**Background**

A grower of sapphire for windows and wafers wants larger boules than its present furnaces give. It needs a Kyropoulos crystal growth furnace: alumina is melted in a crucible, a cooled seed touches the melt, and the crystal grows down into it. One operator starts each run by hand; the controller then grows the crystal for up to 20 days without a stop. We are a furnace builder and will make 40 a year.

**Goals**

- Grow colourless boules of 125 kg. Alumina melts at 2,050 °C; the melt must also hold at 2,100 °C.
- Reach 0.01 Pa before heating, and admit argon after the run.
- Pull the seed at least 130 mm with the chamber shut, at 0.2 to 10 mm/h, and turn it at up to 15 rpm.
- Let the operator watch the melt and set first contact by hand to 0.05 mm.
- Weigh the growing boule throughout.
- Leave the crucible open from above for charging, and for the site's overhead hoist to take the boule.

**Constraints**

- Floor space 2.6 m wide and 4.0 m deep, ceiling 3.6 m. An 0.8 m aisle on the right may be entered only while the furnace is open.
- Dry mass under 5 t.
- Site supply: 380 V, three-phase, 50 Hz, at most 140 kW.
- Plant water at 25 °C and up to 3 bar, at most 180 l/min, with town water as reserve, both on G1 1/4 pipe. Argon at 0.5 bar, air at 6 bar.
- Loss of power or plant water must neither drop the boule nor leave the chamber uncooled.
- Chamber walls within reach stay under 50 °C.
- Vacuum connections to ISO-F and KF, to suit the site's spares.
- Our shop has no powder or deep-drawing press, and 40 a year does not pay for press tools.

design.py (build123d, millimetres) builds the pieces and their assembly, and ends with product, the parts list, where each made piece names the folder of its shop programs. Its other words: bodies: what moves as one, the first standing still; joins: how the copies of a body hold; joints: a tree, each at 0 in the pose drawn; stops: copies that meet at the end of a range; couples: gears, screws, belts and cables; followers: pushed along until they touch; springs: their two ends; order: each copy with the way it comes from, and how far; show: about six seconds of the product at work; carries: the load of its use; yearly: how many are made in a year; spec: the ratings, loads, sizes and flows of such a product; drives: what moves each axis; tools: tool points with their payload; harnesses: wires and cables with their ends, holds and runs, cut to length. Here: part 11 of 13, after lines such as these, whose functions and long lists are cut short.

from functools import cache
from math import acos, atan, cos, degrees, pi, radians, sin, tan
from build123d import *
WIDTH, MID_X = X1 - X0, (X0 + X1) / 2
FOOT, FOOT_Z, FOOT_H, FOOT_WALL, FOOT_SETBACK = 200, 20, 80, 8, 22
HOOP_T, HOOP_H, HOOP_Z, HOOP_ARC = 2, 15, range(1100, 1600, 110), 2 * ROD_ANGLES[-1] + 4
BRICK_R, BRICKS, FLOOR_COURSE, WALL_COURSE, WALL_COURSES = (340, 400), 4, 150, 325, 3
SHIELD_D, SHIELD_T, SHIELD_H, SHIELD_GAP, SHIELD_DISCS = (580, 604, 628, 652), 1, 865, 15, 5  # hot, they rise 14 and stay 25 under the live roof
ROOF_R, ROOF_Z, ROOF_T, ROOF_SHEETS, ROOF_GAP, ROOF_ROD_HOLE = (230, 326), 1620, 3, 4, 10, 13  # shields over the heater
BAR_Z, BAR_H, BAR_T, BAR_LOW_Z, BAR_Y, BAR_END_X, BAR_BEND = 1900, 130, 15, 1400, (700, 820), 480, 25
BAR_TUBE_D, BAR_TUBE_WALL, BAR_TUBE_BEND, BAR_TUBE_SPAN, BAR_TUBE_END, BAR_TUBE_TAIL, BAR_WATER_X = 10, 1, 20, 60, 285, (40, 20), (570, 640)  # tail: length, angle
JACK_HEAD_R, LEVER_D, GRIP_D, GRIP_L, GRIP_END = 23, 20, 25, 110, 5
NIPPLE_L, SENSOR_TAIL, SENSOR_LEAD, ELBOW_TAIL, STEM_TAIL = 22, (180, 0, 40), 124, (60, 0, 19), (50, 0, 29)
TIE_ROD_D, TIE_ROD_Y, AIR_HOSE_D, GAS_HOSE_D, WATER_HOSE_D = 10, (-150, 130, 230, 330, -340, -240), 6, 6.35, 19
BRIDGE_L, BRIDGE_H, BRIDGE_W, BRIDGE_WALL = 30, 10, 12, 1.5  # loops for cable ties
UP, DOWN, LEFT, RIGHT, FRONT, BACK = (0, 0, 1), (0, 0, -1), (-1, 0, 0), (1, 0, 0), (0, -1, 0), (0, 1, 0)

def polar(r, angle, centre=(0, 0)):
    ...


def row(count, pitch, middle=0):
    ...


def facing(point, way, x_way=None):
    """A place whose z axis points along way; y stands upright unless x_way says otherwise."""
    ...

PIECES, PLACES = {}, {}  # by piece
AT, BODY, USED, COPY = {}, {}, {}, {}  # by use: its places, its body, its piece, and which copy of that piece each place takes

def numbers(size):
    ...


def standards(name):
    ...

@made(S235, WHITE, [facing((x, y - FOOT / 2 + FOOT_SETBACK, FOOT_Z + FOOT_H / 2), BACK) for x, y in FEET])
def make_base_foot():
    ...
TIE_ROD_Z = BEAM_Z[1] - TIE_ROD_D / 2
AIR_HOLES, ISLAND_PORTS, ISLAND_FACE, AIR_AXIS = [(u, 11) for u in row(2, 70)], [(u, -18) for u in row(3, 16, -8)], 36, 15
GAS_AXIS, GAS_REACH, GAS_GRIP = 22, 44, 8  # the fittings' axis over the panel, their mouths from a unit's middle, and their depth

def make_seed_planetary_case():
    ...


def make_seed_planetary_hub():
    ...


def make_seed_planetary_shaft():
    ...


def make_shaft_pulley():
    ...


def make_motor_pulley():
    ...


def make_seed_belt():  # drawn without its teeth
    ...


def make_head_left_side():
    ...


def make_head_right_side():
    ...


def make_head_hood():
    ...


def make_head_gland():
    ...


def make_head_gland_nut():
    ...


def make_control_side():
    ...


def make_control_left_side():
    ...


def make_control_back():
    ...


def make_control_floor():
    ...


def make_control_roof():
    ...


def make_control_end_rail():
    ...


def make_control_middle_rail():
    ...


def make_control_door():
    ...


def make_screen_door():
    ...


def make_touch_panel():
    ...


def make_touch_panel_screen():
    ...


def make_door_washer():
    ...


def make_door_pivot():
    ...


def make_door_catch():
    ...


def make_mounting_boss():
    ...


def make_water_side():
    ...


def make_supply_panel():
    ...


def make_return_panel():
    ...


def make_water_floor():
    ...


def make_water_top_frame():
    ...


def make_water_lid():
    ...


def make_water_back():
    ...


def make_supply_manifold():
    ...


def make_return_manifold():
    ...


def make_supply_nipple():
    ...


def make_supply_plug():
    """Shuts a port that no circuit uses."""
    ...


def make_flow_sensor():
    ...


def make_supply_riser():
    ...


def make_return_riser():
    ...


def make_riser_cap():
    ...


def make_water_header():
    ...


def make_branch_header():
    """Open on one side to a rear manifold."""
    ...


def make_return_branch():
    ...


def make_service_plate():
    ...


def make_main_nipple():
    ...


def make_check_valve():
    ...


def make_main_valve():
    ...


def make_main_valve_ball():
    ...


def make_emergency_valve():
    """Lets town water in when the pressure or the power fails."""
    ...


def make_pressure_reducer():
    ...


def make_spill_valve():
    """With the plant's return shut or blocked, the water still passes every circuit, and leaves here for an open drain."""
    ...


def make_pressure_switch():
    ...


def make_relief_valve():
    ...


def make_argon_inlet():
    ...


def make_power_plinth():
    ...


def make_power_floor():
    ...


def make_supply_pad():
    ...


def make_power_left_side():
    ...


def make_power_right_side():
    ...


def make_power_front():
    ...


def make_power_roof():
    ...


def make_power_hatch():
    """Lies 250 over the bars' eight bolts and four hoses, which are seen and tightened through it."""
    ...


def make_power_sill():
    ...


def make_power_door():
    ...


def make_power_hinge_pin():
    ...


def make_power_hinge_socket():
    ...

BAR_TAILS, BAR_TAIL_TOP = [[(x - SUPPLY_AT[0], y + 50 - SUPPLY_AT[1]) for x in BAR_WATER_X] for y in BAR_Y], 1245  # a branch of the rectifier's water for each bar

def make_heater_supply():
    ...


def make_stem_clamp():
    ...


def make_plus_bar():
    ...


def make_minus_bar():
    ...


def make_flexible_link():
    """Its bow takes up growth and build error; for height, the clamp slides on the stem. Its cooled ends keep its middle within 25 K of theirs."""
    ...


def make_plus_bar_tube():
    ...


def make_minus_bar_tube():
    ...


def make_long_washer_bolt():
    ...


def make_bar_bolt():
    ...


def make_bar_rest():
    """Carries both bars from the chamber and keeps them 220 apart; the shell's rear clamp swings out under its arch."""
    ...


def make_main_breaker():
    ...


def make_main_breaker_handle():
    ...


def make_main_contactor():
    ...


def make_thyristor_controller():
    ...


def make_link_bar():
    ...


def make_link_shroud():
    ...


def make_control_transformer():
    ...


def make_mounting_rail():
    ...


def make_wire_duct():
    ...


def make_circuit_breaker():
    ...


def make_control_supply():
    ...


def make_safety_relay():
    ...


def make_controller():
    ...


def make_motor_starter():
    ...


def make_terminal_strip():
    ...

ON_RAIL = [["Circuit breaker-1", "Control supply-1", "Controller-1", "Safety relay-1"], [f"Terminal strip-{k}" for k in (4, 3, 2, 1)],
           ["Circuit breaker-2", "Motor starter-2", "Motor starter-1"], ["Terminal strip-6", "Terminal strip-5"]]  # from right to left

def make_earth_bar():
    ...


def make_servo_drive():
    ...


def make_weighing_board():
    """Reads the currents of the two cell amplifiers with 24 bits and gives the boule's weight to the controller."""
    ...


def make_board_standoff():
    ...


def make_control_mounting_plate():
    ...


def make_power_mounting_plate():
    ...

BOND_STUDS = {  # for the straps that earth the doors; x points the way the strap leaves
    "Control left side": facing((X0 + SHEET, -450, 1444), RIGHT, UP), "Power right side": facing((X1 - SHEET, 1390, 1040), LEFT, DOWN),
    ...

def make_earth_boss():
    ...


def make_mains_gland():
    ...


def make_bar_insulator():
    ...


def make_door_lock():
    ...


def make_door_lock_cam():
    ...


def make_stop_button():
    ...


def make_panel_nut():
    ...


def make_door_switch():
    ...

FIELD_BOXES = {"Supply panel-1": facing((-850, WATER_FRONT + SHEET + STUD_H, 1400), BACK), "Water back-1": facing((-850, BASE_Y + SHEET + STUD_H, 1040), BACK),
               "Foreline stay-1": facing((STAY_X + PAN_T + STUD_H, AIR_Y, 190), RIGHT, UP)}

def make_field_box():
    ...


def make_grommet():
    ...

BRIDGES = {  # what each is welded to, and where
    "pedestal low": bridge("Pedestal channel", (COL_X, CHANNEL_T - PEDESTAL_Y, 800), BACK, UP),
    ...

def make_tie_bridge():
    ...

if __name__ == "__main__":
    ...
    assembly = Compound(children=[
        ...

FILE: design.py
        PLACES["Seed planetary case"][0] * make_seed_planetary_case(),  # Seed planetary case-1
        PLACES["Seed planetary hub"][0] * make_seed_planetary_hub(),  # Seed planetary hub-1
        PLACES["Seed planetary shaft"][0] * make_seed_planetary_shaft(),  # Seed planetary shaft-1
        PLACES["Shaft pulley"][0] * make_shaft_pulley(),  # Shaft pulley-1
        PLACES["Motor pulley"][0] * make_motor_pulley(),  # Motor pulley-1
        PLACES["Seed belt"][0] * make_seed_belt(),  # Seed belt-1
        *standards("Cap screw M3x10"),  # Cap screw M3x10
        PLACES["Head left side"][0] * make_head_left_side(),  # Head left side-1
        PLACES["Head right side"][0] * make_head_right_side(),  # Head right side-1
        PLACES["Head hood"][0] * make_head_hood(),  # Head hood-1
        *[at * make_head_gland() for at in PLACES["Head gland"]],  # Head gland
        *[at * make_head_gland_nut() for at in PLACES["Head gland nut"]],  # Head gland nut
        PLACES["Control side"][0] * make_control_side(),  # Control side-1
        PLACES["Control left side"][0] * make_control_left_side(),  # Control left side-1
        PLACES["Control back"][0] * make_control_back(),  # Control back-1
        PLACES["Control floor"][0] * make_control_floor(),  # Control floor-1
        PLACES["Control roof"][0] * make_control_roof(),  # Control roof-1
        *[at * make_control_end_rail() for at in PLACES["Control end rail"]],  # Control end rail
        PLACES["Control middle rail"][0] * make_control_middle_rail(),  # Control middle rail-1
        PLACES["Control door"][0] * make_control_door(),  # Control door-1
        PLACES["Screen door"][0] * make_screen_door(),  # Screen door-1
        PLACES["Touch panel"][0] * make_touch_panel(),  # Touch panel-1
        PLACES["Touch panel screen"][0] * make_touch_panel_screen(),  # Touch panel screen-1
        *[at * make_door_washer() for at in PLACES["Door washer"]],  # Door washer
        *[at * make_door_pivot() for at in PLACES["Door pivot"]],  # Door pivot
        *[at * make_door_catch() for at in PLACES["Door catch"]],  # Door catch
        *[at * make_mounting_boss() for at in PLACES["Mounting boss"]],  # Mounting boss
        *[at * make_water_side() for at in PLACES["Water side"]],  # Water side
        PLACES["Supply panel"][0] * make_supply_panel(),  # Supply panel-1
        PLACES["Return panel"][0] * make_return_panel(),  # Return panel-1
        PLACES["Water floor"][0] * make_water_floor(),  # Water floor-1
        PLACES["Water top frame"][0] * make_water_top_frame(),  # Water top frame-1
        PLACES["Water lid"][0] * make_water_lid(),  # Water lid-1
        PLACES["Water back"][0] * make_water_back(),  # Water back-1
        *[at * make_supply_manifold() for at in PLACES["Supply manifold"]],  # Supply manifold
        *[at * make_return_manifold() for at in PLACES["Return manifold"]],  # Return manifold
        *[at * make_supply_nipple() for at in PLACES["Supply nipple"]],  # Supply nipple
        *[at * make_supply_plug() for at in PLACES["Supply plug"]],  # Supply plug
        *[at * make_flow_sensor() for at in PLACES["Flow sensor"]],  # Flow sensor
        PLACES["Supply riser"][0] * make_supply_riser(),  # Supply riser-1
        PLACES["Return riser"][0] * make_return_riser(),  # Return riser-1
        *[at * make_riser_cap() for at in PLACES["Riser cap"]],  # Riser cap
        *[at * make_water_header() for at in PLACES["Water header"]],  # Water header
        *[at * make_branch_header() for at in PLACES["Branch header"]],  # Branch header
        PLACES["Return branch"][0] * make_return_branch(),  # Return branch-1
        PLACES["Service plate"][0] * make_service_plate(),  # Service plate-1
        *[at * make_main_nipple() for at in PLACES["Main nipple"]],  # Main nipple
        *[at * make_check_valve() for at in PLACES["Check valve"]],  # Check valve
        *[at * make_main_valve() for at in PLACES["Main valve"]],  # Main valve
        *[at * make_main_valve_ball() for at in PLACES["Main valve ball"]],  # Main valve ball
        PLACES["Emergency valve"][0] * make_emergency_valve(),  # Emergency valve-1
        *[at * make_pressure_reducer() for at in PLACES["Pressure reducer"]],  # Pressure reducer
        PLACES["Spill valve"][0] * make_spill_valve(),  # Spill valve-1
        PLACES["Pressure switch"][0] * make_pressure_switch(),  # Pressure switch-1
        PLACES["Relief valve"][0] * make_relief_valve(),  # Relief valve-1
        PLACES["Argon inlet"][0] * make_argon_inlet(),  # Argon inlet-1
        *[at * make_power_plinth() for at in PLACES["Power plinth"]],  # Power plinth
        PLACES["Power floor"][0] * make_power_floor(),  # Power floor-1
        *[at * make_supply_pad() for at in PLACES["Supply pad"]],  # Supply pad
        PLACES["Power left side"][0] * make_power_left_side(),  # Power left side-1
        PLACES["Power right side"][0] * make_power_right_side(),  # Power right side-1
        PLACES["Power front"][0] * make_power_front(),  # Power front-1
        PLACES["Power roof"][0] * make_power_roof(),  # Power roof-1
        PLACES["Power hatch"][0] * make_power_hatch(),  # Power hatch-1
        *[at * make_power_sill() for at in PLACES["Power sill"]],  # Power sill
        PLACES["Power door"][0] * make_power_door(),  # Power door-1
        *[at * make_power_hinge_pin() for at in PLACES["Power hinge pin"]],  # Power hinge pin
        *[at * make_power_hinge_socket() for at in PLACES["Power hinge socket"]],  # Power hinge socket
        PLACES["Heater supply"][0] * make_heater_supply(),  # Heater supply-1
        *[at * make_stem_clamp() for at in PLACES["Stem clamp"]],  # Stem clamp
        PLACES["Plus bar"][0] * make_plus_bar(),  # Plus bar-1
        PLACES["Minus bar"][0] * make_minus_bar(),  # Minus bar-1
        *[at * make_flexible_link() for at in PLACES["Flexible link"]],  # Flexible link
        PLACES["Plus bar tube"][0] * make_plus_bar_tube(),  # Plus bar tube-1
        PLACES["Minus bar tube"][0] * make_minus_bar_tube(),  # Minus bar tube-1
        *[at * make_long_washer_bolt() for at in PLACES["Long washer bolt"]],  # Long washer bolt
        *[at * make_bar_bolt() for at in PLACES["Bar bolt"]],  # Bar bolt
        PLACES["Bar rest"][0] * make_bar_rest(),  # Bar rest-1
        PLACES["Main breaker"][0] * make_main_breaker(),  # Main breaker-1
        PLACES["Main breaker handle"][0] * make_main_breaker_handle(),  # Main breaker handle-1
        PLACES["Main contactor"][0] * make_main_contactor(),  # Main contactor-1
        PLACES["Thyristor controller"][0] * make_thyristor_controller(),  # Thyristor controller-1
        *[at * make_link_bar() for at in PLACES["Link bar"]],  # Link bar
        *[at * make_link_shroud() for at in PLACES["Link shroud"]],  # Link shroud
        PLACES["Control transformer"][0] * make_control_transformer(),  # Control transformer-1
        *[at * make_mounting_rail() for at in PLACES["Mounting rail"]],  # Mounting rail
        *[at * make_wire_duct() for at in PLACES["Wire duct"]],  # Wire duct
        *[at * make_circuit_breaker() for at in PLACES["Circuit breaker"]],  # Circuit breaker
        PLACES["Control supply"][0] * make_control_supply(),  # Control supply-1
        PLACES["Safety relay"][0] * make_safety_relay(),  # Safety relay-1
        PLACES["Controller"][0] * make_controller(),  # Controller-1
        *[at * make_motor_starter() for at in PLACES["Motor starter"]],  # Motor starter
        *[at * make_terminal_strip() for at in PLACES["Terminal strip"]],  # Terminal strip
        *[at * make_earth_bar() for at in PLACES["Earth bar"]],  # Earth bar
        *[at * make_servo_drive() for at in PLACES["Servo drive"]],  # Servo drive
        PLACES["Weighing board"][0] * make_weighing_board(),  # Weighing board-1
        *[at * make_board_standoff() for at in PLACES["Board standoff"]],  # Board standoff
        PLACES["Control mounting plate"][0] * make_control_mounting_plate(),  # Control mounting plate-1
        PLACES["Power mounting plate"][0] * make_power_mounting_plate(),  # Power mounting plate-1
        *[at * make_earth_boss() for at in PLACES["Earth boss"]],  # Earth boss
        PLACES["Mains gland"][0] * make_mains_gland(),  # Mains gland-1
        PLACES["Bar insulator"][0] * make_bar_insulator(),  # Bar insulator-1
        PLACES["Door lock"][0] * make_door_lock(),  # Door lock-1
        PLACES["Door lock cam"][0] * make_door_lock_cam(),  # Door lock cam-1
        *[at * make_stop_button() for at in PLACES["Stop button"]],  # Stop button
        *[at * make_panel_nut() for at in PLACES["Panel nut"]],  # Panel nut
        PLACES["Door switch"][0] * make_door_switch(),  # Door switch-1
        *[at * make_field_box() for at in PLACES["Field box"]],  # Field box
        *[at * make_grommet() for at in PLACES["Grommet"]],  # Grommet
        *[at * make_tie_bridge() for at in PLACES["Tie bridge"]],  # Tie bridge
    ])


# ======== Product

def copies(*names):
    """All copies of these pieces; a name with a number is that one copy."""
    return [c for n in names for c in ([f"{n}-{k + 1}" for k in range(len(AT[n]))] if n in AT else [n])]


def by_piece(entry):
    """The same entry with each copy called as the parts list calls it."""
    if isinstance(entry, dict):
        return {key: by_piece(value) for key, value in entry.items()}
    if isinstance(entry, (list, tuple)):
        return [by_piece(value) for value in entry]
    return COPY.get(entry, entry)


def joined(how, a, b, pairs=None):
    """Joins copies of two pieces: the pairs given, else in step, a single copy going with all."""
    count = max(len(AT[a]), len(AT[b]))
    pairs = pairs or [(min(k, len(AT[a])), min(k, len(AT[b]))) for k in range(1, count + 1)]
    return [[f"{a}-{i}", f"{b}-{j}", how] for i, j in pairs]


def put(way, travel, *names):
    """One step for each name; all its copies come the same way."""
    return [{"put": copies(n), "from": way, "travel": travel} for n in names]


def singly(way, travel, *names):
    return put(way, travel, *copies(*names))


def fit(*names, way=UP, travel=None, apart=False):
    """Each copy comes along its own axis, as a screw does; apart gives each a step of its own."""
    steps = []
    for name in copies(*names) if apart else names:
        ways = {}
        for copy in copies(name) if isinstance(name, str) else name:
            piece, _, k = copy.rpartition("-")
            at, size = AT[piece][int(k) - 1], PIECES[USED[piece]].get("bought", "")
            ways.setdefault(tuple(round(v, 5) + 0.0 for v in (at * Pos(way)).position - at.position), []).append(copy)
        steps += [{"put": c, "from": w, "travel": travel or (numbers(size)[-1] + 2 if size.startswith("ISO") else 40)} for w, c in ways.items()]
    return steps


def steer(names, *moves):
    """A way in of several straight moves, told from the place outward."""
    return [{"put": copies(*names), "path": moves}]


def group(name, *steps):
    return [{"group": name, "steps": sum(steps, [])}]


def unit(way, travel, *names):
    """The parts of a bought unit go in together."""
    return [{"put": copies(*names), "from": way, "travel": travel}]


def some(name, first, last):
    return copies(name)[first - 1:last]


def bridges(*places, travel=15):
    return fit(*[f"Bridge at {where}" for where in places], travel=travel)


def earth_stud(carrier):
    return fit(f"{carrier} stud", f"{carrier} earth screw")


def panel_steps(k, ducts):
    """Rails, ducts and earth bar go onto a mounting plate; the units snap onto their rails."""
    rails = (2 * k + 1, 2 * k + 2)
    steps = fit(some("Mounting rail", *rails), *some("Wire duct", *ducts), f"Earth bar-{k + 1}")
    steps += fit(some("Mounting rail screw", 4 * k + 1, 4 * k + 4), some("Duct screw", 2 * ducts[0] - 1, 2 * ducts[1]), some("Earth bar screw", *rails), travel=80)
    return steps + fit(*ON_RAIL[2 * k], *ON_RAIL[2 * k + 1], travel=140)


def hinge(name, base, body, at, axis=UP, **more):
    return {"name": name, "type": "hinge", "on": base, "moves": body, "at": at, "axis": axis, **more}


def slide(name, base, body, at, span, axis=UP, **more):
    return hinge(name, base, body, at, axis, type="slide", range=span, **more)


def geared(follows, drive, ratio, *between):
    return {"follows": follows, "drive": drive, "ratio": ratio, "between": copies(*between), "unit": True}


def stop(joint, at, *between):
    return {"joint": joint, "at": at, "between": copies(*between)}


HEATER_RODS = [n for n in AT if n.startswith("Heater rod")]
KF_PAIRS = [("Side port-2", "Vacuum gauge-1"), ("Side port-1", "Roughing valve-1"), ("Diffusion pump-1", "Backing hose-1"), ("Roughing valve-1", "Foreline flange-1"),
            ("Backing valve-1", "Foreline flange-2"), ("Foreline flange-3", "Pump hose-1"), ("Pump hose-1", "Rotary pump-1"), ("Side port-3", "Gas inlet valve-1"),
            ("Foreline flange-4", "Foreline gauge-1"), ("Rotary pump-1", "Mist filter-1"), ("Backing hose-1", "Backing valve-1")]

JOINS = [  # TIG on stainless and tungsten, MIG on steel; copper is furnace brazed
    *joined("weld", "Base foot", "Base pad"),
    *joined("weld", "Base foot", "Levelling plate"),
    *joined("weld", "Base pad", "Base beam", [(1, 1), (3, 1), (5, 1)]),
    *joined("weld", "Base pad", "Base rear beam", [(2, 1), (4, 1), (6, 1)]),
    *joined("weld", "Base cross beam", "Base beam", [(1, 1), (2, 1), (3, 1), (4, 1), (5, 2), (5, 3), (6, 2), (6, 3), (7, 2), (7, 3), (8, 2), (8, 3)]),
    *joined("weld", "Base cross beam", "Base rear beam", [(k, 1) for k in range(1, 5)]),
    *joined("weld", "Base cross beam", "Deck", [(k, 1) for k in range(5, 9)]),
    *joined("weld", "Base post", "Base beam", [(1, 3), (2, 3), (3, 3), (4, 3), (5, 1), (5, 2), (6, 1), (6, 2)]),
    *joined("weld", "Base post", "Base rear beam", [(k, 1) for k in range(1, 5)]),
    *joined("weld", "Base stair post", "Base beam", [(1, 1), (1, 2), (2, 1), (2, 2)]),
    *joined("weld", "Base cover bar", "Base cross beam", [(1, 1), (1, 5), (2, 1), (2, 5), (3, 4), (3, 8), (4, 4), (4, 8)]),
    *joined("weld", "Base beam", "Deck", [(2, 1), (3, 1)]),
    *joined("weld", "Base beam", "Base apron", [(1, 1), (2, 1)]),
    *joined("weld", "Base tie rod", "Base cross beam", [(n + 1, k) for n in range(len(TIE_ROD_Y)) for k in range(5, 9)]),
    *joined("weld", "Stair stringer", "Stair front rail"),
    *joined("weld", "Stair stringer", "Stair back rail"),
    *joined("weld", "Stair stringer", "Step rail", [(2, 1), (3, 1)]),
    *joined("weld", "Stair stringer", "Landing rail", [(1, 1), (2, 1)]),
    *joined("weld", "Stair stringer", "Middle step post", [(2, 1), (3, 2)]),
    *joined("weld", "Stair stringer", "Top step post", [(2, 1), (3, 3)]),
    *joined("weld", "Stair stringer", "Landing post", [(1, 1)]),
    *joined("weld", "Stair leg", "Stair front rail", [(1, 1), (3, 1), (5, 1)]),
    *joined("weld", "Stair leg", "Stair back rail", [(2, 1), (4, 1), (6, 1)]),
    *joined("weld", "Stair leg", "Stair leg plate"),
    *joined("weld", "Stair back rail", "Top step post", [(1, 2), (1, 4)]),
    *joined("weld", "Stair back rail", "Landing post", [(1, 2)]),
    *joined("weld", "Step rail", "Middle step post", [(2, 1), (2, 2)]),
    *joined("weld", "Step rail", "Top step post", [(4, 1), (4, 3), (5, 2), (5, 4)]),
    *joined("weld", "Step rail", "Middle step side", [(3, 1), (3, 2)]),
    *joined("weld", "Step rail", "Bottom tread", [(1, 1)]),
    *joined("weld", "Step rail", "Middle tread", [(2, 1), (3, 1)]),
    *joined("weld", "Step rail", "Top tread", [(4, 1), (5, 1)]),
    *joined("weld", "Middle step side", "Middle step post"),
    *joined("weld", "Middle step side", "Top step post", [(1, 1), (2, 3)]),
    *joined("weld", "Top step side", "Top step post", [(1, 1), (1, 2), (2, 3), (2, 4)]),
    *joined("weld", "Landing rail", "Landing post", [(2, 1), (3, 2)]),
    *joined("weld", "Landing rail", "Middle step post", [(2, 1)]),
    *joined("weld", "Landing rail", "Top step post", [(3, 2)]),
    *joined("weld", "Landing rail", "Landing side", [(2, 2), (3, 2), (2, 3), (3, 3)]),
    *joined("weld", "Landing side", "Landing tread"),
    *joined("weld", "Landing rail", "Landing tread", [(2, 1), (3, 1)]),
    *joined("weld", "Stair front rail", "Bottom tread"),
    *joined("weld", "Landing side", "Landing post", [(1, 1), (1, 2)]),
    *joined("weld", "Pump pad", "Pump skid"),
    *joined("weld", "Foreline stay", "Pump skid"),
    *joined("weld", "Pump prop", "Prop plate"),
    *joined("weld", "Prop lug", "Elbow half", [(1, 2)]),
    *joined("weld", "Supply pad", "Power floor"),
    *joined("weld", "Stair sleeve", "Stair back rail"),
    *joined("weld", "Foreline pipe", "Foreline branch"),
    *joined("weld", "Foreline pipe", "Foreline flange", [(1, 1), (1, 3)]),
    *joined("weld", "Foreline branch", "Foreline flange", [(1, 2), (2, 4)]),
    *joined("weld", "Bottom cover", "Chamber bottom"),
    *joined("weld", "Lower wall", "Foot flange"),
    *joined("weld", "Lower wall", "Grooved flange", [(1, 1)]),
    *joined("weld", "Lower wall", "Pump port"),
    *joined("weld", "Lower jacket", "Foot flange"),
    *joined("weld", "Lower jacket", "Grooved flange", [(1, 1)]),
    *joined("weld", "Lower jacket", "Pump port"),
    *joined("weld", "Upper wall", "Plain flange"),
    *joined("weld", "Jacket baffle", "Lower wall", [(1, 1), (2, 1)]),
    *joined("weld", "Jacket baffle", "Upper wall", [(3, 1)]),
    *joined("weld", "Upper wall", "Grooved flange", [(1, 2)]),
    *joined("weld", "Upper jacket", "Plain flange"),
    *joined("weld", "Upper jacket", "Grooved flange", [(1, 2)]),
    *joined("weld", "Upper jacket", "Flush port"),
    *joined("weld", "Water boss", "Lower jacket", [(1, 1), (2, 1), (5, 1), (6, 1), (11, 1)]),
    *joined("weld", "Water boss", "Upper jacket", [(3, 1), (4, 1), (12, 1)]),
    *joined("weld", "Water boss", "Bottom cover", [(7, 1), (8, 1)]),
    *joined("weld", "Standpipe", "Bottom cover"),
    *joined("weld", "Water boss", "Large lid cover", [(9, 1), (10, 1)]),
    *joined("weld", "Pivot lug", "Grooved flange", [(1, 1), (2, 1), (3, 1), (4, 1), (5, 1), (6, 1), (7, 2), (8, 2), (9, 2), (10, 2), (11, 2), (12, 2)]),
    *joined("weld", "Clamp lug", "Plain flange", [(k, 1) for k in range(1, 7)]),
    *joined("weld", "Clamp lug", "Large lid", [(k, 1) for k in range(7, 13)]),
    *joined("weld", "Pump port", "Side port"),
    *joined("weld", "Pump port", "Pump flange", [(1, 1)]),
    *joined("weld", "Bar rest lug", "Pump flange", [(1, 1)]),
    *joined("weld", "Elbow half", "Elbow half", [(2, 1)]),
    *joined("weld", "Elbow half", "Pump flange", [(1, 2)]),
    *joined("weld", "Elbow half", "Elbow flange", [(2, 1)]),
    *joined("weld", "Large lid", "Large lid cover"),
    *joined("weld", "Large lid", "Lid neck"),
    *joined("weld", "Large lid", "Electrode sleeve"),
    *joined("weld", "Large lid", "Lid port"),
    *joined("weld", "Large lid cover", "Electrode sleeve"),
    *joined("weld", "Large lid cover", "Lid port"),
    *joined("weld", "Large lid cover", "Lid neck"),
    *joined("weld", "Large lid cover", "Lid guide pin"),
    *joined("weld", "Small lid", "Small lid cover"),
    *joined("weld", "Small lid", "Lid ear"),
    *joined("weld", "Small lid", "Seed boss"),

    *joined("weld", "Small lid", "Viewport tube"),
    *joined("weld", "Small lid", "Spare port"),
    *joined("weld", "Small lid", "Shutter sleeve"),
    *joined("weld", "Small lid", "Rear shutter sleeve"),
    *joined("weld", "Small lid cover", "Small lid boss"),
    *joined("weld", "Small lid cover", "Seed boss"),
    *joined("weld", "Small lid cover", "Viewport tube"),
    *joined("weld", "Small lid cover", "Spare port"),
    *joined("weld", "Small lid cover", "Shutter sleeve"),
    *joined("weld", "Small lid cover", "Rear shutter sleeve"),
    *joined("weld", "Seed bellows", "Bellows flange"),
    *joined("weld", "Seed shaft", "Seed shaft plug"),
    *joined("weld", "Pedestal channel", "Pedestal foot"),
    *joined("weld", "Pedestal channel", "Pedestal cap"),
    *joined("weld", "Pedestal channel", "Pedestal tie", [(1, 1), (1, 2), (1, 3), (1, 4), (2, 1), (2, 2), (2, 3), (2, 4)]),
    *joined("weld", "Pedestal channel", "Foot gusset", [(1, 1), (1, 3), (1, 5), (2, 2), (2, 4), (2, 6)]),
    *joined("weld", "Pedestal channel", "Cap gusset", [(1, 1), (1, 3), (1, 5), (2, 2), (2, 4), (2, 6)]),
    *joined("weld", "Foot gusset", "Pedestal foot"),
    *joined("weld", "Cap gusset", "Pedestal cap"),
    *joined("weld", "Pivot housing", "Pivot flange"),
    *joined("weld", "Swivel disc", "Pivot shaft"),
    *joined("weld", "Swivel disc", "Swivel boss"),
    *joined("weld", "Mast front side", "Mast foot"),
    *joined("weld", "Mast front side", "Mast face"),
    *joined("weld", "Mast front side", "Mast back"),
    *joined("weld", "Mast front side", "Mast shelf"),
    *joined("weld", "Mast rear side", "Mast foot"),
    *joined("weld", "Mast rear side", "Mast face"),
    *joined("weld", "Mast rear side", "Mast back"),
    *joined("weld", "Mast rear side", "Mast shelf"),
    *joined("weld", "Column cover", "Column cap"),
    *joined("weld", "Column cover", "Column rear cover"),
    *joined("weld", "Column cover", "Column hood", [(1, 1)]),
    *joined("weld", "Column rear cover", "Column cap"),
    *joined("weld", "Column rear cover", "Column hood", [(1, 2)]),
    *joined("weld", "Column rear cover", "Cable hood"),
    *joined("weld", "Arm guide", "Arm root plate"),
    *joined("weld", "Arm guide", "Arm front cheek", [(1, 1)]),
    *joined("weld", "Arm guide", "Arm rear cheek", [(2, 1)]),
    *joined("weld", "Arm front cheek", "Arm nose plate"),
    *joined("weld", "Arm front cheek", "Arm web"),
    *joined("weld", "Arm rear cheek", "Arm nose plate"),
    *joined("weld", "Arm rear cheek", "Arm web"),
    *joined("weld", "Arm rear cheek", "Arm spacer"),
    *joined("weld", "Arm nose plate", "Head guide"),
    *joined("weld", "Head floor", "Head sleeve"),
    *joined("weld", "Head floor", "Centring block"),
    *joined("weld", "Lifter bar", "Lifter beam"),
    *joined("weld", "Lifter bar", "Lifter foot"),
    *joined("weld", "Head hood", "Head left side"),
    *joined("weld", "Head hood", "Head right side"),
    *[[side, other, "weld"] for side in copies("Control side", "Control left side")
      for other in copies("Control back", "Control floor", "Control roof", "Control end rail", "Control middle rail")],
    *joined("weld", "Control back", "Mounting boss"),
    *[[f"Field box boss-{2 * k + n}", carrier, "weld"] for k, carrier in enumerate(FIELD_BOXES) for n in (1, 2)],
    *[[f"Bridge at {where}-1", carrier, "weld"] for where, (carrier, at) in BRIDGES.items()],
    *joined("weld", "Cable post", "Control floor", [(1, 1), (2, 1)]),
    *joined("weld", "Mast cable post", "Mast foot"),
    *joined("weld", "Power cable post", "Power right side"),
    *joined("weld", "Loop bracket", "Arm guide", [(1, 2)]),
    *joined("weld", "Plate lug", "Power left side", [(1, 1), (2, 1)]),
    *joined("weld", "Plate lug", "Power right side", [(3, 1), (4, 1)]),
    *joined("weld", "Earth boss", "Power left side", [(1, 1), (2, 1), (3, 1)]),
    *joined("weld", "Earth boss", "Base rear beam", [(4, 1)]),
    *joined("weld", "Beam boss", "Base rear beam"),
    *joined("weld", "Stair boss", "Base stair post"),
    *[[f"{carrier} stud-1", f"{carrier}-1", "weld"] for carrier in BOND_STUDS],
    *[[device, f"Mounting rail-{k + 1}", "snap"] for k, devices in enumerate(ON_RAIL) for device in devices],
    *joined("weld", "Water side", "Water floor"),
    *joined("weld", "Water side", "Supply panel"),
    *joined("weld", "Water side", "Return panel"),
    *joined("weld", "Water side", "Water top frame"),
    *joined("weld", "Supply riser", "Riser cap", [(1, 1), (1, 3)]),
    *[[riser, f"{header}-{k + 1}", "weld"] for k, riser in enumerate(copies("Supply riser", "Return riser")) for header in ("Water header", "Branch header")],
    *joined("weld", "Supply riser", "Supply manifold"),
    *joined("weld", "Return riser", "Riser cap", [(1, 2), (1, 4)]),
    *joined("weld", "Return riser", "Return manifold", [(1, 1)]),
    *joined("weld", "Return riser", "Return branch"),
    *joined("weld", "Return branch", "Return manifold", [(1, 2)]),
    *joined("weld", "Branch header", "Rear supply manifold", [(1, 1)]),
    *joined("weld", "Branch header", "Rear return manifold", [(2, 1)]),
    *joined("weld", "Service plate", "Water header"),
    *joined("weld", "Service plate", "Branch header"),
    *joined("weld", "Service plate", "Argon inlet"),
    *joined("weld", "Service plate", "Main nipple"),
    *joined("weld", "Power floor", "Power plinth"),
    *joined("weld", "Power left side", "Power floor"),
    *joined("weld", "Power left side", "Power front"),
    *joined("weld", "Power left side", "Power roof"),
    *joined("weld", "Power sill", "Power floor", [(1, 1)]),
    *joined("weld", "Power right side", "Power floor"),
    *joined("weld", "Power right side", "Power front"),
    *joined("weld", "Power right side", "Power roof"),
    *joined("weld", "Power sill", "Power roof", [(2, 1)]),
    *joined("weld", "Power right side", "Power hinge pin"),
    *joined("weld", "Power door", "Power hinge socket"),
    *joined("braze", "Electrode cover", "Electrode"),
    *joined("braze", "Electrode cover", "Power stem"),
    *joined("braze", "Electrode cover", "Water stem"),
    *joined("solder", "Post socket", "Chamber bottom"),  # sweated in with tin-silver on a hot plate; it only leads heat, and stays under 140 C
    *joined("solder", "Port baffle", "Pump port"),  # silver, free of zinc and cadmium, by torch
    *joined("solder", "Plus bar", "Plus bar tube"),
    *joined("solder", "Minus bar", "Minus bar tube"),
    *joined("solder", "Seed shaft", "Seed shaft tip"),  # silver brazed with a torch
    *joined("press", "Swing bolt pin", "Pivot lug"),
    *joined("press", "Joint dowel", "Grooved flange"),
    *joined("press", "Pivot bush", "Pivot housing"),
    *joined("press", "Swing stop pin", "Pivot flange"),
    *joined("press", "Thrust bearing washer", "Pivot shaft"),
    *joined("press", "Handwheel bush", "Mast front side"),
    *joined("press", "Swing lock bar", "Swing lock screw"),
    *joined("press", "Swing lock pin", "Swing lock screw"),
    *joined("press", "Guide bush", "Arm guide", [(1, 1), (2, 2), (3, 1), (4, 2)]),
    *joined("press", "Rocking lever", "Jack screw"),
    *joined("press", "Lever grip", "Rocking lever"),
    *joined("press", "Dial post", "Jack bracket"),
    *joined("press", "Head bush", "Head guide"),
    *joined("press", "Seed bearing outer", "Quill"),
    *joined("press", "Seed bearing inner", "Seed shaft"),  # a close push fit, so that the shaft draws out upward
    *joined("press", "Seed pin", "Seed chuck"),
    *joined("press", "Fluid seal sleeve", "Seed shaft"),  # the sleeve's own O-rings grip the shaft
    *joined("press", "Shutter pin", "Shutter shaft"),
    *joined("press", "Rear shutter pin", "Rear shutter shaft"),
    *[[f"Line clamp {jaw}-{k + 1}", flange, "clamp"] for jaw in ("jaw", "right jaw") for k, pair in enumerate(KF_PAIRS) for flange in pair],
    *joined("clamp", "Port clamp jaw", "Spare port"),
    *joined("clamp", "Port clamp jaw", "Spare port blank"),
    *joined("clamp", "Port clamp right jaw", "Spare port"),
    *joined("clamp", "Port clamp right jaw", "Spare port blank"),
    *joined("glue", "Touch panel screen", "Touch panel"),
    *joined("rests", "Neck seal", "Lid neck"),
    *joined("rests", "Crucible post", "Post socket"),
    *joined("rests", "Crucible plate", "Crucible post"),
    *joined("rests", "Crucible", "Crucible plate"),
    *joined("rests", "Crucible cover", "Crucible"),
    *joined("rests", "Floor brick", "Chamber bottom"),
    *joined("rests", "Wall brick", "Floor brick", [(k + 1, k + 1) for k in range(BRICKS)]),
    *joined("rests", "Wall brick", "Wall brick", [(k + 1, k + 1 - BRICKS) for k in range(BRICKS, WALL_COURSES * BRICKS)]),
    *joined("rests", "Roof plate", "Roof hanger", [(1 + k // 3, k + 1) for k in range(6)]),
    *joined("rests", "Roof spacer", "Roof plate", [(1, 1), (2, 2)]),
    *joined("rests", "Roof spacer", "Roof shield", [(k + 1, k - 1) for k in range(2, 2 * ROOF_SHEETS)]),
    *joined("rests", "Roof shield", "Roof spacer"),
    *joined("rests", "Side shield a", "Floor brick"),
    *joined("rests", "Side shield b", "Floor brick"),
    *joined("rests", "Side shield c", "Floor brick"),
    *joined("rests", "Side shield d", "Floor brick"),
    *joined("rests", "Shield spacer", "Floor brick", [(1, k + 1) for k in range(BRICKS)]),
    *joined("rests", "Shield spacer", "Crucible cover", [(6, 1)]),
    *joined("rests", "Shield spacer", "Bottom shield", [(k, k - 1) for k in range(2, 6)]),
    *joined("rests", "Shield spacer", "Top shield", [(k, k - 6) for k in range(7, 11)]),
    *joined("rests", "Bottom shield", "Shield spacer", [(k, k) for k in range(1, 6)]),
    *joined("rests", "Top shield", "Shield spacer", [(k, k + 5) for k in range(1, 6)]),
    *joined("rests", "Stack pin", "Bottom shield", [(k, SHIELD_DISCS) for k in (1, 2, 3)]),
    *joined("rests", "Stack pin", "Top shield", [(k, SHIELD_DISCS) for k in (4, 5, 6)]),
    *[[hoop, "Heater rod a-1", "weld"] for hoop in copies("Heater hoop")],  # one tack near its middle keeps a hoop's height and leaves it free to grow
    *joined("tie", "Heater lacing", "Heater hoop", [(1 + k // len(HOOP_Z), k + 1) for k in range(2 * len(HOOP_Z))]),
    *[[wire, leg, "tie"] for wire in copies("Heater lacing") for leg in copies(*HEATER_RODS)],
]

ORDER = [
    # Base
    *[step for foot, nut, mount in zip(*map(copies, ("Base foot", "Levelling plate", "Levelling mount")))
      for step in group(foot.lower(), put(UP, 20, foot), put(FRONT, FOOT, nut), put(DOWN, FOOT_H, mount)) + put(UP, 200, f"@{foot.lower()}")],
    *put(UP, 200, "Base pad", "Base beam-1", "Base rear beam", *some("Base cross beam", 1, 4), "Base post", "Base stair post", "Base cover bar",
         "Base beam-2", "Base beam-3", *some("Base cross beam", 5, 8)),
    *put(LEFT, WIDTH, "Base tie rod"), *put(UP, 200, "Deck"), *bridges("base", "deck", "rear beam"), *fit("Beam boss", "Stair boss", "Earth boss-4"), *put(FRONT, 30, "Base apron"),
    # Chamber weldments
    *group("bottom", put(UP, 50, "Chamber bottom"), put(DOWN, 50, "Bottom cover"), fit(some("Water boss", 7, 8), "Standpipe"), put(UP, 50, "Post socket")),
    *group("lower shell", put(UP, 700, "Foot flange", "Lower wall", *some("Jacket baffle", 1, 2), "Lower jacket", "Grooved flange-1"), put(BACK, 220, "Pump port", "Pump flange-1", *copies("Port baffle")),
           put(UP, 100, "Bar rest lug"), fit("Side port", some("Water boss", 1, 2), some("Water boss", 5, 6), "Water boss-11"), fit(some("Pivot lug", 1, 6), way=RIGHT)),
    *group("ported jacket", put(UP, 20, "Upper jacket"), fit("Flush port")), *group("ported cover", put(UP, 70, "Large lid cover", "Lid port")),
    *group("upper shell", put(UP, 500, "Plain flange", "Upper wall", "Jacket baffle-3", "@ported jacket", "Grooved flange-2"), fit(some("Water boss", 3, 4), "Water boss-12"),
           fit(some("Clamp lug", 1, 6), some("Pivot lug", 7, 12), way=RIGHT)),
    *group("right electrode", put(UP, 30, "Electrode-1", "Electrode cover-1", "Power stem-1", "Water stem-1")),
    *group("left electrode", put(UP, 30, "Electrode-2", "Electrode cover-2", "Power stem-2", "Water stem-2")),
    *[step for k in (1, 2) for step in group(f"roof {k}", put(UP, 30, f"Roof plate-{k}", *[f"Roof {piece}-{2 * n + k}" for n in range(ROOF_SHEETS) for piece in ("spacer", "shield")]))],
    *group("large lid", put(UP, 100, "Large lid", "Electrode sleeve", "@ported cover", "Lid neck", "Lid guide pin"), fit(some("Water boss", 9, 10)),
           fit(some("Clamp lug", 7, 12), way=RIGHT), put(DOWN, 320, "Lower stem insulator", "@right electrode", "@left electrode"),
           put(UP, 280, "Stem seal", "Upper stem insulator", "Stem nut"), put(DOWN, 40, "@roof 1", "@roof 2"), fit("Roof hanger", travel=110),
           singly(DOWN, 140, *HEATER_RODS),
           fit("Heater set screw", travel=200), fit("Heater hoop", way=RIGHT, travel=300), [{"put": copies("Heater lacing"), "in_place": "tied"}]),
    *group("small lid", put(UP, 120, "Small lid", "Small lid cover", "Seed boss", "Viewport tube", "Spare port", "Shutter sleeve", "Rear shutter sleeve", "Small lid boss"),
           fit("Lid ear", way=RIGHT), put(UP, 40, "Viewport seal", "Viewport window", "Window washer", "Viewport cap", "Spare port seal", "Spare port blank", "Small lid elbow"),
           fit("Port clamp jaw", "Port clamp right jaw", way=BACK, travel=40),
           group("shutter", put(UP, 60, "Shutter shaft"), put(DOWN, 60, "Shutter seal"), fit("Shutter pin")),
           group("rear shutter", put(UP, 60, "Rear shutter shaft"), put(DOWN, 60, "Rear shutter seal"), fit("Rear shutter pin")),
           put(UP, 70, "@shutter", "@rear shutter"), put(DOWN, 20, "Shutter blade", "Shutter nut", "Rear shutter blade", "Rear shutter nut")),
    # Chamber and hot zone
    *put(UP, 100, "@bottom", "Shell seal-1", "@lower shell"), *fit("Shell screw", travel=65, apart=True), *fit("Floor nipple", travel=180, apart=True),
    *put(UP, 750, "Crucible post"), *fit("Floor brick", travel=750),
    *put(UP, 550, *[c for k in range(1, SHIELD_DISCS + 1) for c in (f"Shield spacer-{k}", f"Bottom shield-{k}")], *some("Stack pin", 1, 3),
         *[f"Side shield {c}" for c in "abcd"]), *fit("Shield pin", travel=50, apart=True),

    *fit(*[some("Wall brick", k + 1, k + BRICKS) for k in range(0, len(AT["Wall brick"]), BRICKS)], travel=900),
    *put(UP, 500, "Joint dowel-1", "Shell seal-2", "@upper shell", "Joint dowel-2", "Shell seal-3"), *put(UP, 950, "@large lid", "Crucible plate", "Crucible", "Crucible cover"),
    *put(UP, 500, *[c for k in range(1, SHIELD_DISCS + 1) for c in (f"Shield spacer-{k + SHIELD_DISCS}", f"Top shield-{k}")], *some("Stack pin", 4, 6)),
    *fit("Swing bolt", way=RIGHT, travel=50), *fit("Swing bolt pin"), *fit("Clamp nut", travel=60, apart=True), *fit("Bleed screw", "Flush seal", "Flush cover", "Flush cover screw"),
    *fit("Water elbow", "Jacket thermostat", "Jacket inlet", "Lid port seal", "Chamber relief valve", "Port blank", "Lid port bolt"),
    *put(UP, 100, "Lid rest nut", "Neck seal"), *put(UP, 250, "@small lid", "Bellows flange seal"),
    # Pedestal and swivel
    *group("pedestal", put(UP, 100, "Pedestal foot", "Pedestal channel"), bridges("pedestal low", "pedestal high", "argon"),
           put(UP, 800, "Pedestal tie"), put(UP, 50, "Pedestal cap"), fit("Foot gusset", "Cap gusset", way=RIGHT, travel=100)),
    *group("swivel", put(UP, 60, "Pivot shaft", "Swivel disc", "Swivel boss")),
    *group("pivot", put(UP, 300, "Pivot housing", "Pivot flange", "Pivot bush-2", "Swing stop pin"), put(DOWN, 70, "Pivot bush-1"),
           unit(UP, 40, "Thrust bearing seat", "Thrust bearing washer"), put(UP, 320, "@swivel"), put(DOWN, 20, "Pivot collar"), fit("Pivot collar screw", "Steady screw")),
    *group("argon panel", put(UP, 20, "Gas panel"), fit("Argon controller", "Argon valve", "Gas unit screw")),
    *group("fitted pedestal", put(UP, 20, "@pedestal"), steer(["Gas panel standoff"], (-15, 0, 0), (0, 0, -80), (-400, 0, 0)),
           steer(["@argon panel"], (-110, 0, 0), (0, -45, 0), (0, 0, 800)), steer(["Gas panel screw"], (-15, 0, 0), (0, 0, -80), (-400, 0, 0))),
    *put(UP, 100, "@fitted pedestal"), *fit("Pedestal bolt", apart=True), *put(UP, 320, "@pivot"), *fit("Pivot flange screw", travel=140, apart=True), *fit("Grease nipple", travel=100),
    # Mast and lift drive
    *group("mast", put(UP, 700, "Mast foot", "Mast front side", "Mast rear side", "Mast shelf", "Mast back"), put(LEFT, 40, "Mast face"), fit("Handwheel bush"),
           put(RIGHT, 60, "Mast cable post"), bridges("mast low", "mast high", "mast inside", "mast rear")),
    *group("lift drive", put(UP, 40, "Clutch lantern"), unit(DOWN, 50, "Strain wave case", "Strain wave hub", "Strain wave shaft"), fit("Strain wave screw"),
           unit(DOWN, 50, "Lift planetary case", "Lift planetary hub", "Lift planetary shaft"), fit("Lift planetary screw", apart=True),
           unit(DOWN, 50, "Lift motor case", "Lift motor shaft"), fit("Lift motor screw", apart=True), unit(UP, 80, "Clutch coil", "Clutch rotor")),
    *put(UP, 100, "@mast"), *fit("Mast bolt"), *put(RIGHT, 250, "@lift drive"),
    *unit(UP, 100, "Index plunger body", "Index plunger pin"), *put(UP, 100, "Swing lock screw", "Swing lock pin"), *put(RIGHT, 80, "Swing lock bar"),
    *unit(UP, 600, "Bevel gearbox case", "Bevel gearbox sleeve", "Bevel gearbox pinion"), *fit("Bevel gearbox screw"),
    *unit(UP, 650, "Lead screw", "Lead screw nut"), *put(UP, 650, "Nut bracket"), *fit("Lead nut screw"), *put(UP, 70, "Mast crown"), *fit("Crown screw"),
    *unit(UP, 80, "Screw bearing housing", "Screw bearing inner"), *fit("Screw bearing screw"),
    *put(LEFT, 60, "Lift rail"), *fit("Rail screw", travel=50, apart=True), *put(UP, 800, "Lift rail block"),
    *fit("Rail stop"), *fit("Rail stop screw", travel=45, apart=True), *put(LEFT, 40, "Carriage plate"), *fit("Rail block screw", "Nut bracket screw"),
    *put(FRONT, 30, "Lift sensor", "Sensor dog"), *put(BACK, 30, "Stroke sensor", "Stroke cam"), *fit("Lift sensor screw", "Sensor dog bolt", "Cover standoff"),
    *group("cover", put(BACK, 20, "Column cover", "Column rear cover"), put(UP, 20, "Column cap"), fit("Column hood"), put(BACK, 20, "Cable hood"), bridges("hood", "loop")),
    *put(UP, 1020, "@cover"), *fit("Column cover screw"), *put(FRONT, 160, "Handwheel shaft"),
    *fit("Handwheel set screw", travel=280),
    *put(UP, 10, "Handwheel key"), *fit("Handwheel", "Handwheel washer", "Handwheel screw"),
    # Arm and lifter
    *group("lifter", put(UP, 80, "Lifter beam", "Lifter bar"), put(DOWN, 20, "Lifter foot")),
    *group("arm", put(UP, 320, "Arm root plate", "Arm guide", "Arm rear cheek"), put(FRONT, 200, "Arm nose plate", "Arm web", "Arm spacer", "Arm front cheek"),
           put(BACK, 20, "Loop bracket"), bridges("guide", "cheek", "cheek top"), put(UP, 110, "Head guide", "Head bush"),
           put(DOWN, 40, *some("Guide bush", 1, 2)), put(UP, 40, *some("Guide bush", 3, 4)), fit("Swing handle"), steer(["Swing handle screw"], (0, 60, 0), (0, 0, -320)),
           put(UP, 520, "Lifter rod"), put(DOWN, 60, "@lifter"), fit("Lifter rod screw", "Arm spacer screw"), put(FRONT, 20, "Jack bracket"),
           fit("Jack bracket screw"), put(DOWN, 100, "Jack screw"), put(FRONT, GRIP_L, "Rocking lever", "Lever grip")),
    *put(UP, 400, "@arm"), *fit("Arm bolt"), *fit("Lifter foot screw", travel=88, apart=True),
    # Head
    *group("bellows", put(UP, 20, "Bellows flange", "Seed bellows", "Bellows neck")),
    *group("seed drive", put(UP, 20, "Seed motor bracket"), unit(DOWN, 40, "Seed planetary case", "Seed planetary hub", "Seed planetary shaft"), fit("Seed planetary screw", apart=True),
           unit(DOWN, 40, "Seed motor case", "Seed motor shaft"), fit("Seed motor screw", apart=True)),
    *group("scale", put(UP, 30, "Centring stage", *some("Cell spacer", 1, 2), "Load cell"), fit("Lower cell screw")),
    *group("bridge", put(UP, 30, "Weigh plate", "Union stay"), fit("Stay foot screw")),
    *group("head", put(DOWN, 30, "Head floor"), fit("Bridge at head", way=RIGHT), put(DOWN, 30, "Head sleeve"), put(UP, 40, "Centring block", "@scale"),
           fit("Stage screw", "Centring screw"), put(UP, 80, *some("Cell spacer", 3, 4), "@bridge"), fit("Upper cell screw", "Cell amplifier", "Amplifier screw"),
           put(BACK, 50, "@seed drive"), fit("Motor bracket screw"), put(UP, 260, "Quill"), fit("Quill screw"), unit(DOWN, 40, "Seed bearing outer-1", "Seed bearing inner-1"),
           unit(UP, 30, "Seed bearing outer-2", "Seed bearing inner-2"), unit(DOWN, 30, "Fluid seal housing", "Fluid seal sleeve")),
    *put(LEFT, 100, "@bellows"), *fit("Bellows flange screw"), *put(UP, 10, "Bellows neck seal"), *put(UP, 250, "@head"), *fit("Bellows neck screw", apart=True),
    *group("seed shaft", put(UP, 30, "Seed shaft", "Seed shaft plug"), put(DOWN, 40, "Seed shaft tip", "Seed chuck", "Seed crystal"), fit("Seed pin"), put(UP, 140, "Seed shaft nut")),
    *group("head cover", put(UP, 20, "Head hood"), put(LEFT, 20, "Head left side"), put(RIGHT, 20, "Head right side"), bridges("head hoses"),
           fit("Head gland", "Head gland nut", "Head stop", "Head stop nut", travel=50)),
    *put(UP, 1250, "@seed shaft"), *put(UP, 350, "@head cover"), *fit("Head cover screw"),
    *put(UP, 50, "Shaft pulley", "Motor pulley"), *fit("Shaft pulley set screw", "Motor pulley set screw"),
    {"put": copies("Seed belt"), "in_place": "wound"},  # endless: slipped over the flanges with the motor's bracket slackened
    *group("union", unit(UP, 20, "Rotary union housing", "Rotary union rotor"), put(DOWN, 70, "Siphon tube"), fit("Union inlet elbow", "Union outlet elbow")),
    *put(UP, 1000, "@union"), *fit("Stay top screw"), *put(UP, 80, "Dial post", "Dial holder"), *unit(UP, 200, "Dial gauge case", "Dial gauge plunger"), *fit("Dial set screw"),
    # Pumps
    *group("skid", put(UP, 50, "Pump skid", "Pump pad", "Foreline stay"), bridges("skid front", "skid rear"),
           fit(some("Field box boss", 5, 6), "Field box-3", some("Field box screw", 5, 6))),
    *put(BACK, 40, "@skid"), *fit("Pump skid bolt"),
    *put(BACK, 30, "Pump seal-1"), *unit(BACK, 30, "Gate valve body", "Gate valve plate"),
    *group("elbow", put(UP, 20, "Elbow half-1"), put(DOWN, 300, "Elbow half-2"), fit("Pump flange-2", "Elbow flange-1"), put(BACK, 40, "Prop lug")),
    *put(BACK, 30, "Pump seal-2", "@elbow"), *fit("Gate valve bolt", apart=True), *put(DOWN, 30, "Pump seal-3", "Diffusion pump"), *fit("Diffusion pump bolt", apart=True),
    *fit("Coil nipple", travel=60, apart=True),
    *group("prop", put(UP, 20, "Pump prop", "Prop plate-2"), put(DOWN, 60, "Prop plate-1", "Prop foot")), *put(BACK, 100, "@prop"), *fit("Prop bolt"),
    *fit(*some("Line seal", 1, 3), "Line seal-8", "Backing hose", "Line seal-11", "Vacuum gauge", "Gas inlet valve"),
    *unit(LEFT, 20, "Roughing valve", "Roughing poppet"), *unit(UP, 20, "Backing valve", "Backing poppet"),
    *group("foreline", put(UP, 20, "Foreline pipe"), fit("Foreline branch", "Foreline flange")),
    *put(BACK, 20, *some("Line seal", 4, 5), "@foreline", "Line seal-6", "Pump hose", "Line seal-7"), *put(RIGHT, 70, "Foreline bolt"), *fit("Foreline nut", travel=20),
    *fit("Pump mount"), *put(BACK, 800, "Rotary pump"), *fit("Rotary pump bolt", travel=60), *fit(*some("Line seal", 9, 10), "Foreline gauge", "Mist filter"),
    *fit("Line clamp jaw", "Line clamp right jaw", way=BACK, travel=48, apart=True),
    *fit("Valve island", "Air regulator", "Air unit screw", apart=True),
    # Water
    *group("pipework", put(UP, 20, "Service plate"), put(BACK, 30, "Main nipple", "Argon inlet"),
           put(FRONT, 60, "Water header", "Branch header", "Rear supply manifold", "Rear return manifold", "Supply riser", "Return riser"),
           put(DOWN, 10, *some("Riser cap", 1, 2)), put(UP, 10, *some("Riser cap", 3, 4)), put(RIGHT, 20, "Return branch", "Supply manifold", "Return manifold")),
    *group("water cabinet", put(UP, 20, "Water floor"), fit("Water side", way=RIGHT, travel=60), put(FRONT, 20, "Supply panel", "Return panel"), put(UP, 20, "Water top frame"),
           bridges("water front"), fit(some("Field box boss", 1, 2), "Field box-1", some("Field box screw", 1, 2), some("Grommet", 1, 8))),
    *put(LEFT, 100, "@water cabinet"), *fit("Water cabinet bolt"), *steer(["@pipework"], (-22, 0, 8), (0, 330, 0)), *fit("Service plate screw"),
    *fit("Supply nipple", "Supply plug", "Flow sensor", travel=20), *put(UP, 20, "Water lid"), *fit("Water lid screw"),
    *fit("Rear nipple", "Rear flow sensor", "Pressure switch", "Relief valve"), *unit(BACK, 40, "Main valve-2", "Outlet ball"), *fit("Spill valve"),
    *group("plant line", put(BACK, 40, "Check valve-1", "Pressure reducer-1"), unit(BACK, 40, "Main valve-1", "Inlet ball")),
    *group("town line", put(BACK, 40, "Check valve-2", "Pressure reducer-2", "Emergency valve")), *put(BACK, 40, "@plant line", "@town line"),
    # Cabinets
    *group("power left side", put(UP, 20, "Power left side"), put(RIGHT, 100, *some("Plate lug", 1, 2)), fit(some("Earth boss", 1, 3)), bridges("earth 0", "earth 1", "earth 2", travel=100),
           fit("Bar insulator", "Bar insulator screw", "Mains gland", "Mains gland screw", "Mains gland nut", "Pump gland", "Pump gland nut", "Pump stop", "Pump stop nut", travel=100)),
    *group("power right side", put(UP, 20, "Power right side"), put(LEFT, 100, *some("Plate lug", 3, 4)), earth_stud("Power right side"), bridges("power side", "power riser", travel=100)),
    *group("power cabinet", put(UP, 40, "Power plinth", "Power floor"), fit("Supply pad"), bridges("floor 0", "floor 1"), put(LEFT, 60, "@power left side"), put(RIGHT, 60, "@power right side"),
           put(FRONT, 20, "Power front"), put(UP, 30, "Power cable post"), put(BACK, 30, "Power sill"), put(UP, 20, "Power roof"),
           group("heater supply", put(UP, 20, "Heater supply"), fit("Rectifier nipple")), steer(["@heater supply"], (0, 0, 50), (0, 1000, 0)),
           steer(["Heater supply bolt"], (0, 0, 65), (0, 1000, 0))),
    *group("plus bar", put(UP, 20, "Plus bar"), put((-1, 1, 0), 300, "Plus bar tube")), *group("minus bar", put(UP, 20, "Minus bar"), put((-1, 1, 0), 300, "Minus bar tube")),
    *put(UP, 100, "Bar rest"), *fit("Bar rest bolt"), *put(UP, 700, "@plus bar", "@minus bar"),
    *put(UP, 170, "Stem clamp", "Flexible link"), *fit("Long washer bolt", travel=70), *fit("Stem elbow", "Link bolt"),
    *put(RIGHT, 260, "@power cabinet"), *put(BACK, 1000, "Power cabinet bolt"),
    *steer(["Bar bolt"], (0, -40, 0), (0, 0, 400)), *put(UP, 30, "Power hatch"), *fit("Power hatch screw"),
    *group("power panel", fit("Power mounting plate"), bridges("power plate"), panel_steps(1, (4, 7)), fit("Main breaker", "Main contactor", "Thyristor controller", "Control transformer", travel=220),
           fit("Power unit screw", "Link bar", "Link screw", "Link shroud", "Shroud screw", travel=220)),
    *steer(["@power panel"], (0, 40, 0), (0, 400, 0)), *fit("Power plate bolt", some("Earth bolt", 1, 2), travel=300), *fit(some("Earth bolt", 3, 4)), *put(LEFT, 200, "Main breaker handle"),
    *steer(["Door switch"], (0, 0, -60), (0, 60, 0)), *steer(["Door switch screw"], (0, -25, 0), (0, 0, -80), (0, 80, 0)),
    *group("control cabinet", put(UP, 20, "Control floor"), fit("Control side", "Control left side", way=RIGHT, travel=60), put(UP, 20, "Cable post"), bridges("control side"), put(BACK, 20, "Control back"),
           earth_stud("Control left side"), put(FRONT, 40, "Mounting boss", "Control end rail", "Control middle rail"), put(UP, 20, "Control roof")),
    *put(UP, 100, "@control cabinet"), *fit("Control cabinet bolt"), *fit("Stop button", "Panel nut", travel=50),
    *group("control panel", fit("Control mounting plate"), panel_steps(0, (1, 3)), fit("Servo drive", "Servo drive screw", "Board standoff", "Weighing board", "Board screw", travel=180)),
    *steer(["@control panel"], (0, 0, 110), (0, -220, 0), (0, 0, -110), (0, -200, 0)), *fit("Mounting plate screw", travel=400),
    *put(UP, 60, "Door catch-1"), *put(DOWN, 60, "Door catch-2"), *fit("Door catch screw", travel=30, apart=True),
    *group("screen door", put(FRONT, 20, "Screen door"), earth_stud("Screen door"), unit(FRONT, 70, "Touch panel", "Touch panel screen"), fit("Touch panel screw")),
    *group("control door", put(FRONT, 20, "Control door"), earth_stud("Control door")),
    *put(FRONT, 70, "@control door", "Door washer"), *steer(["Door pivot-1"], (0, 0, 18), (0, 100, 0), (0, 0, 1100), (0, -200, 0)),
    *put(FRONT, 70, "@screen door"), *fit(*some("Door pivot", 2, 4), travel=18, apart=True),
    *group("power door", put(BACK, 20, "Power door"), unit(RIGHT, 20, "Power hinge socket", "Power hinge pin"), earth_stud("Power door"), fit("Door lock", "Door lock nut"), put(FRONT, 40, "Door lock cam")),
    *steer(["@power door"], (25, 0, 0), (0, 700, 0)),  # its hinges are welded on with the door in place
    *group("water back", fit("Water back", some("Field box boss", 3, 4), "Field box-2", some("Field box screw", 3, 4), "Grommet-9"), bridges("water back")),
    *put(BACK, 40, "@water back"), *fit("Water back screw", "Base cover", "Base cover screw"),
    # Stair
    *group("stair", put(UP, 700, "Stair front rail", "Stair stringer", "Stair back rail", "Middle step post", "Top step post", "Landing post", "Middle step side", "Top step side",
                        "Step rail", "Landing rail", "Landing side", "Bottom tread", "Middle tread", "Top tread", "Landing tread"),
           put(BACK, 60, "Stair sleeve"), put(DOWN, 80, "Stair leg", "Stair leg plate", "Stair foot")),
    *put(FRONT, 200, "@stair"), *fit("Stair bolt", travel=70),
]


# ======== Hoses and wiring

def place_of(copy):
    name, _, k = copy.rpartition("-")
    return AT[name][int(k) - 1]


def end(copy, by, mouth, **more):
    """The end of a line. Its mouth is a place on that copy, whose z axis points the way the line leaves."""
    at = place_of(copy) * mouth
    label = {"keyed": "label"} if by.startswith(("M8", "M12")) else {}
    return {"on": copy, "by": by, "at": tuple(at.position), "out": tuple(at.z_axis.direction), "row": tuple(at.x_axis.direction), **label, **more}


def tie(copy, at, along):
    return {"tie": copy, "at": at, "along": along}


def breakout(at, along=UP):
    return {"at": at, "along": along}


def tied(*via):
    return {"via": via, "cover": "ties"}


def on_tie_rod(k, x, side, d):
    return tie(f"Base tie rod-{k + 1}", (x, TIE_ROD_Y[k] + side * (TIE_ROD_D + d) / 2, TIE_ROD_Z), RIGHT)


def on_bridge(where, d):
    at = BRIDGES[where][1] * Pos(0, 0, BRIDGE_H + d / 2)
    return tie(f"Bridge at {where}-1", tuple(at.position), tuple(at.x_axis.direction))


def on_post(copy, d):
    return tie(copy, tuple((place_of(copy) * Pos(0, -25, -d / 2)).position), UP)


def line(name, cable, start, finish, run, **holds):
    """One cable or hose from end to end; its run lists free lengths, points and holds."""
    return {"name": name, "after": LINES_AFTER, "ends": {"a": start, "b": finish}, "holds": holds, "runs": [["a", *run, "b"]], "cables": [{**cable, "from": "a", "to": "b"}]}


def air(name, port, finish, run, **holds):
    return line(name, AIR_HOSE, end("Valve island-1", "fitting", Pos(*ISLAND_PORTS[port], ISLAND_FACE)), finish, run, **holds)


def gas_mouth(name, way):
    return end(f"{name}-1", "fitting", facing((0, way[1] * GAS_REACH, GAS_AXIS), way))


def tail(copy):
    mouth = {"Supply nipple": Pos(0, 0, NIPPLE_L), "Flow sensor": facing(SENSOR_TAIL, RIGHT), "Water elbow": facing(ELBOW_TAIL, RIGHT),
             "Stem elbow": facing(STEM_TAIL, RIGHT)}[USED[copy.rpartition("-")[0]]]
    return end(copy, "fitting", mouth * Pos(1.5, 0))


def water(name, start, finish, run, **ties):
    """ties: the rod in the base, the place along it, and the side on which the hose lies."""
    return line(name, WATER_HOSE, tail(start), tail(finish), run, **{hold: on_tie_rod(*at, WATER_HOSE_D) for hold, at in ties.items()})


def bar_hose(k, n, length):
    """Between the rectifier and the lower (n = 0) or upper end of a bar's tube."""
    bar, y, z = ("Plus", "Minus")[k], BAR_Y[k], BAR_LOW_Z + row(2, BAR_TUBE_SPAN, BAR_H / 2)[n]
    way = (*polar(1, BAR_TUBE_TAIL[1]), 0)
    return line(f"{bar} bar {('supply', 'return')[n]}", {"kind": "PU hose 14x10", "d": 14}, end(f"{bar} bar tube-1", "fitting", facing((0, 0, n * BAR_TUBE_SPAN), way)),
                end("Heater supply-1", "fitting", Pos(*BAR_TAILS[k][n], BAR_TAIL_TOP)),
                [length, (BAR_END_X - 60, y + 48, z), (BAR_WATER_X[n] - 50, y + 55, z - 30)]) | {"after": "Bar bolt-1"}


def waterway(inlet, outlet, mouth, far_mouth=None, bore=8):
    """A cooled piece from fitting to fitting; mouth is a point just inside the fitting's tail."""
    a, b = [tuple((place_of(copy) * Pos(point)).position) for copy, point in ((inlet, mouth), (outlet, far_mouth or mouth))]
    return {"of": "water", "bar": 3, "in": a, "out": b, "bore": bore}


LINES_AFTER = "Water back screw-1"
WATER_HOSE, AIR_HOSE, GAS_HOSE = [{"kind": f"{kind} hose {d}x{bore}", "d": d} for kind, d, bore in (("PU", WATER_HOSE_D, 13), ("PU", AIR_HOSE_D, 4), ("PFA", GAS_HOSE_D, 4))]
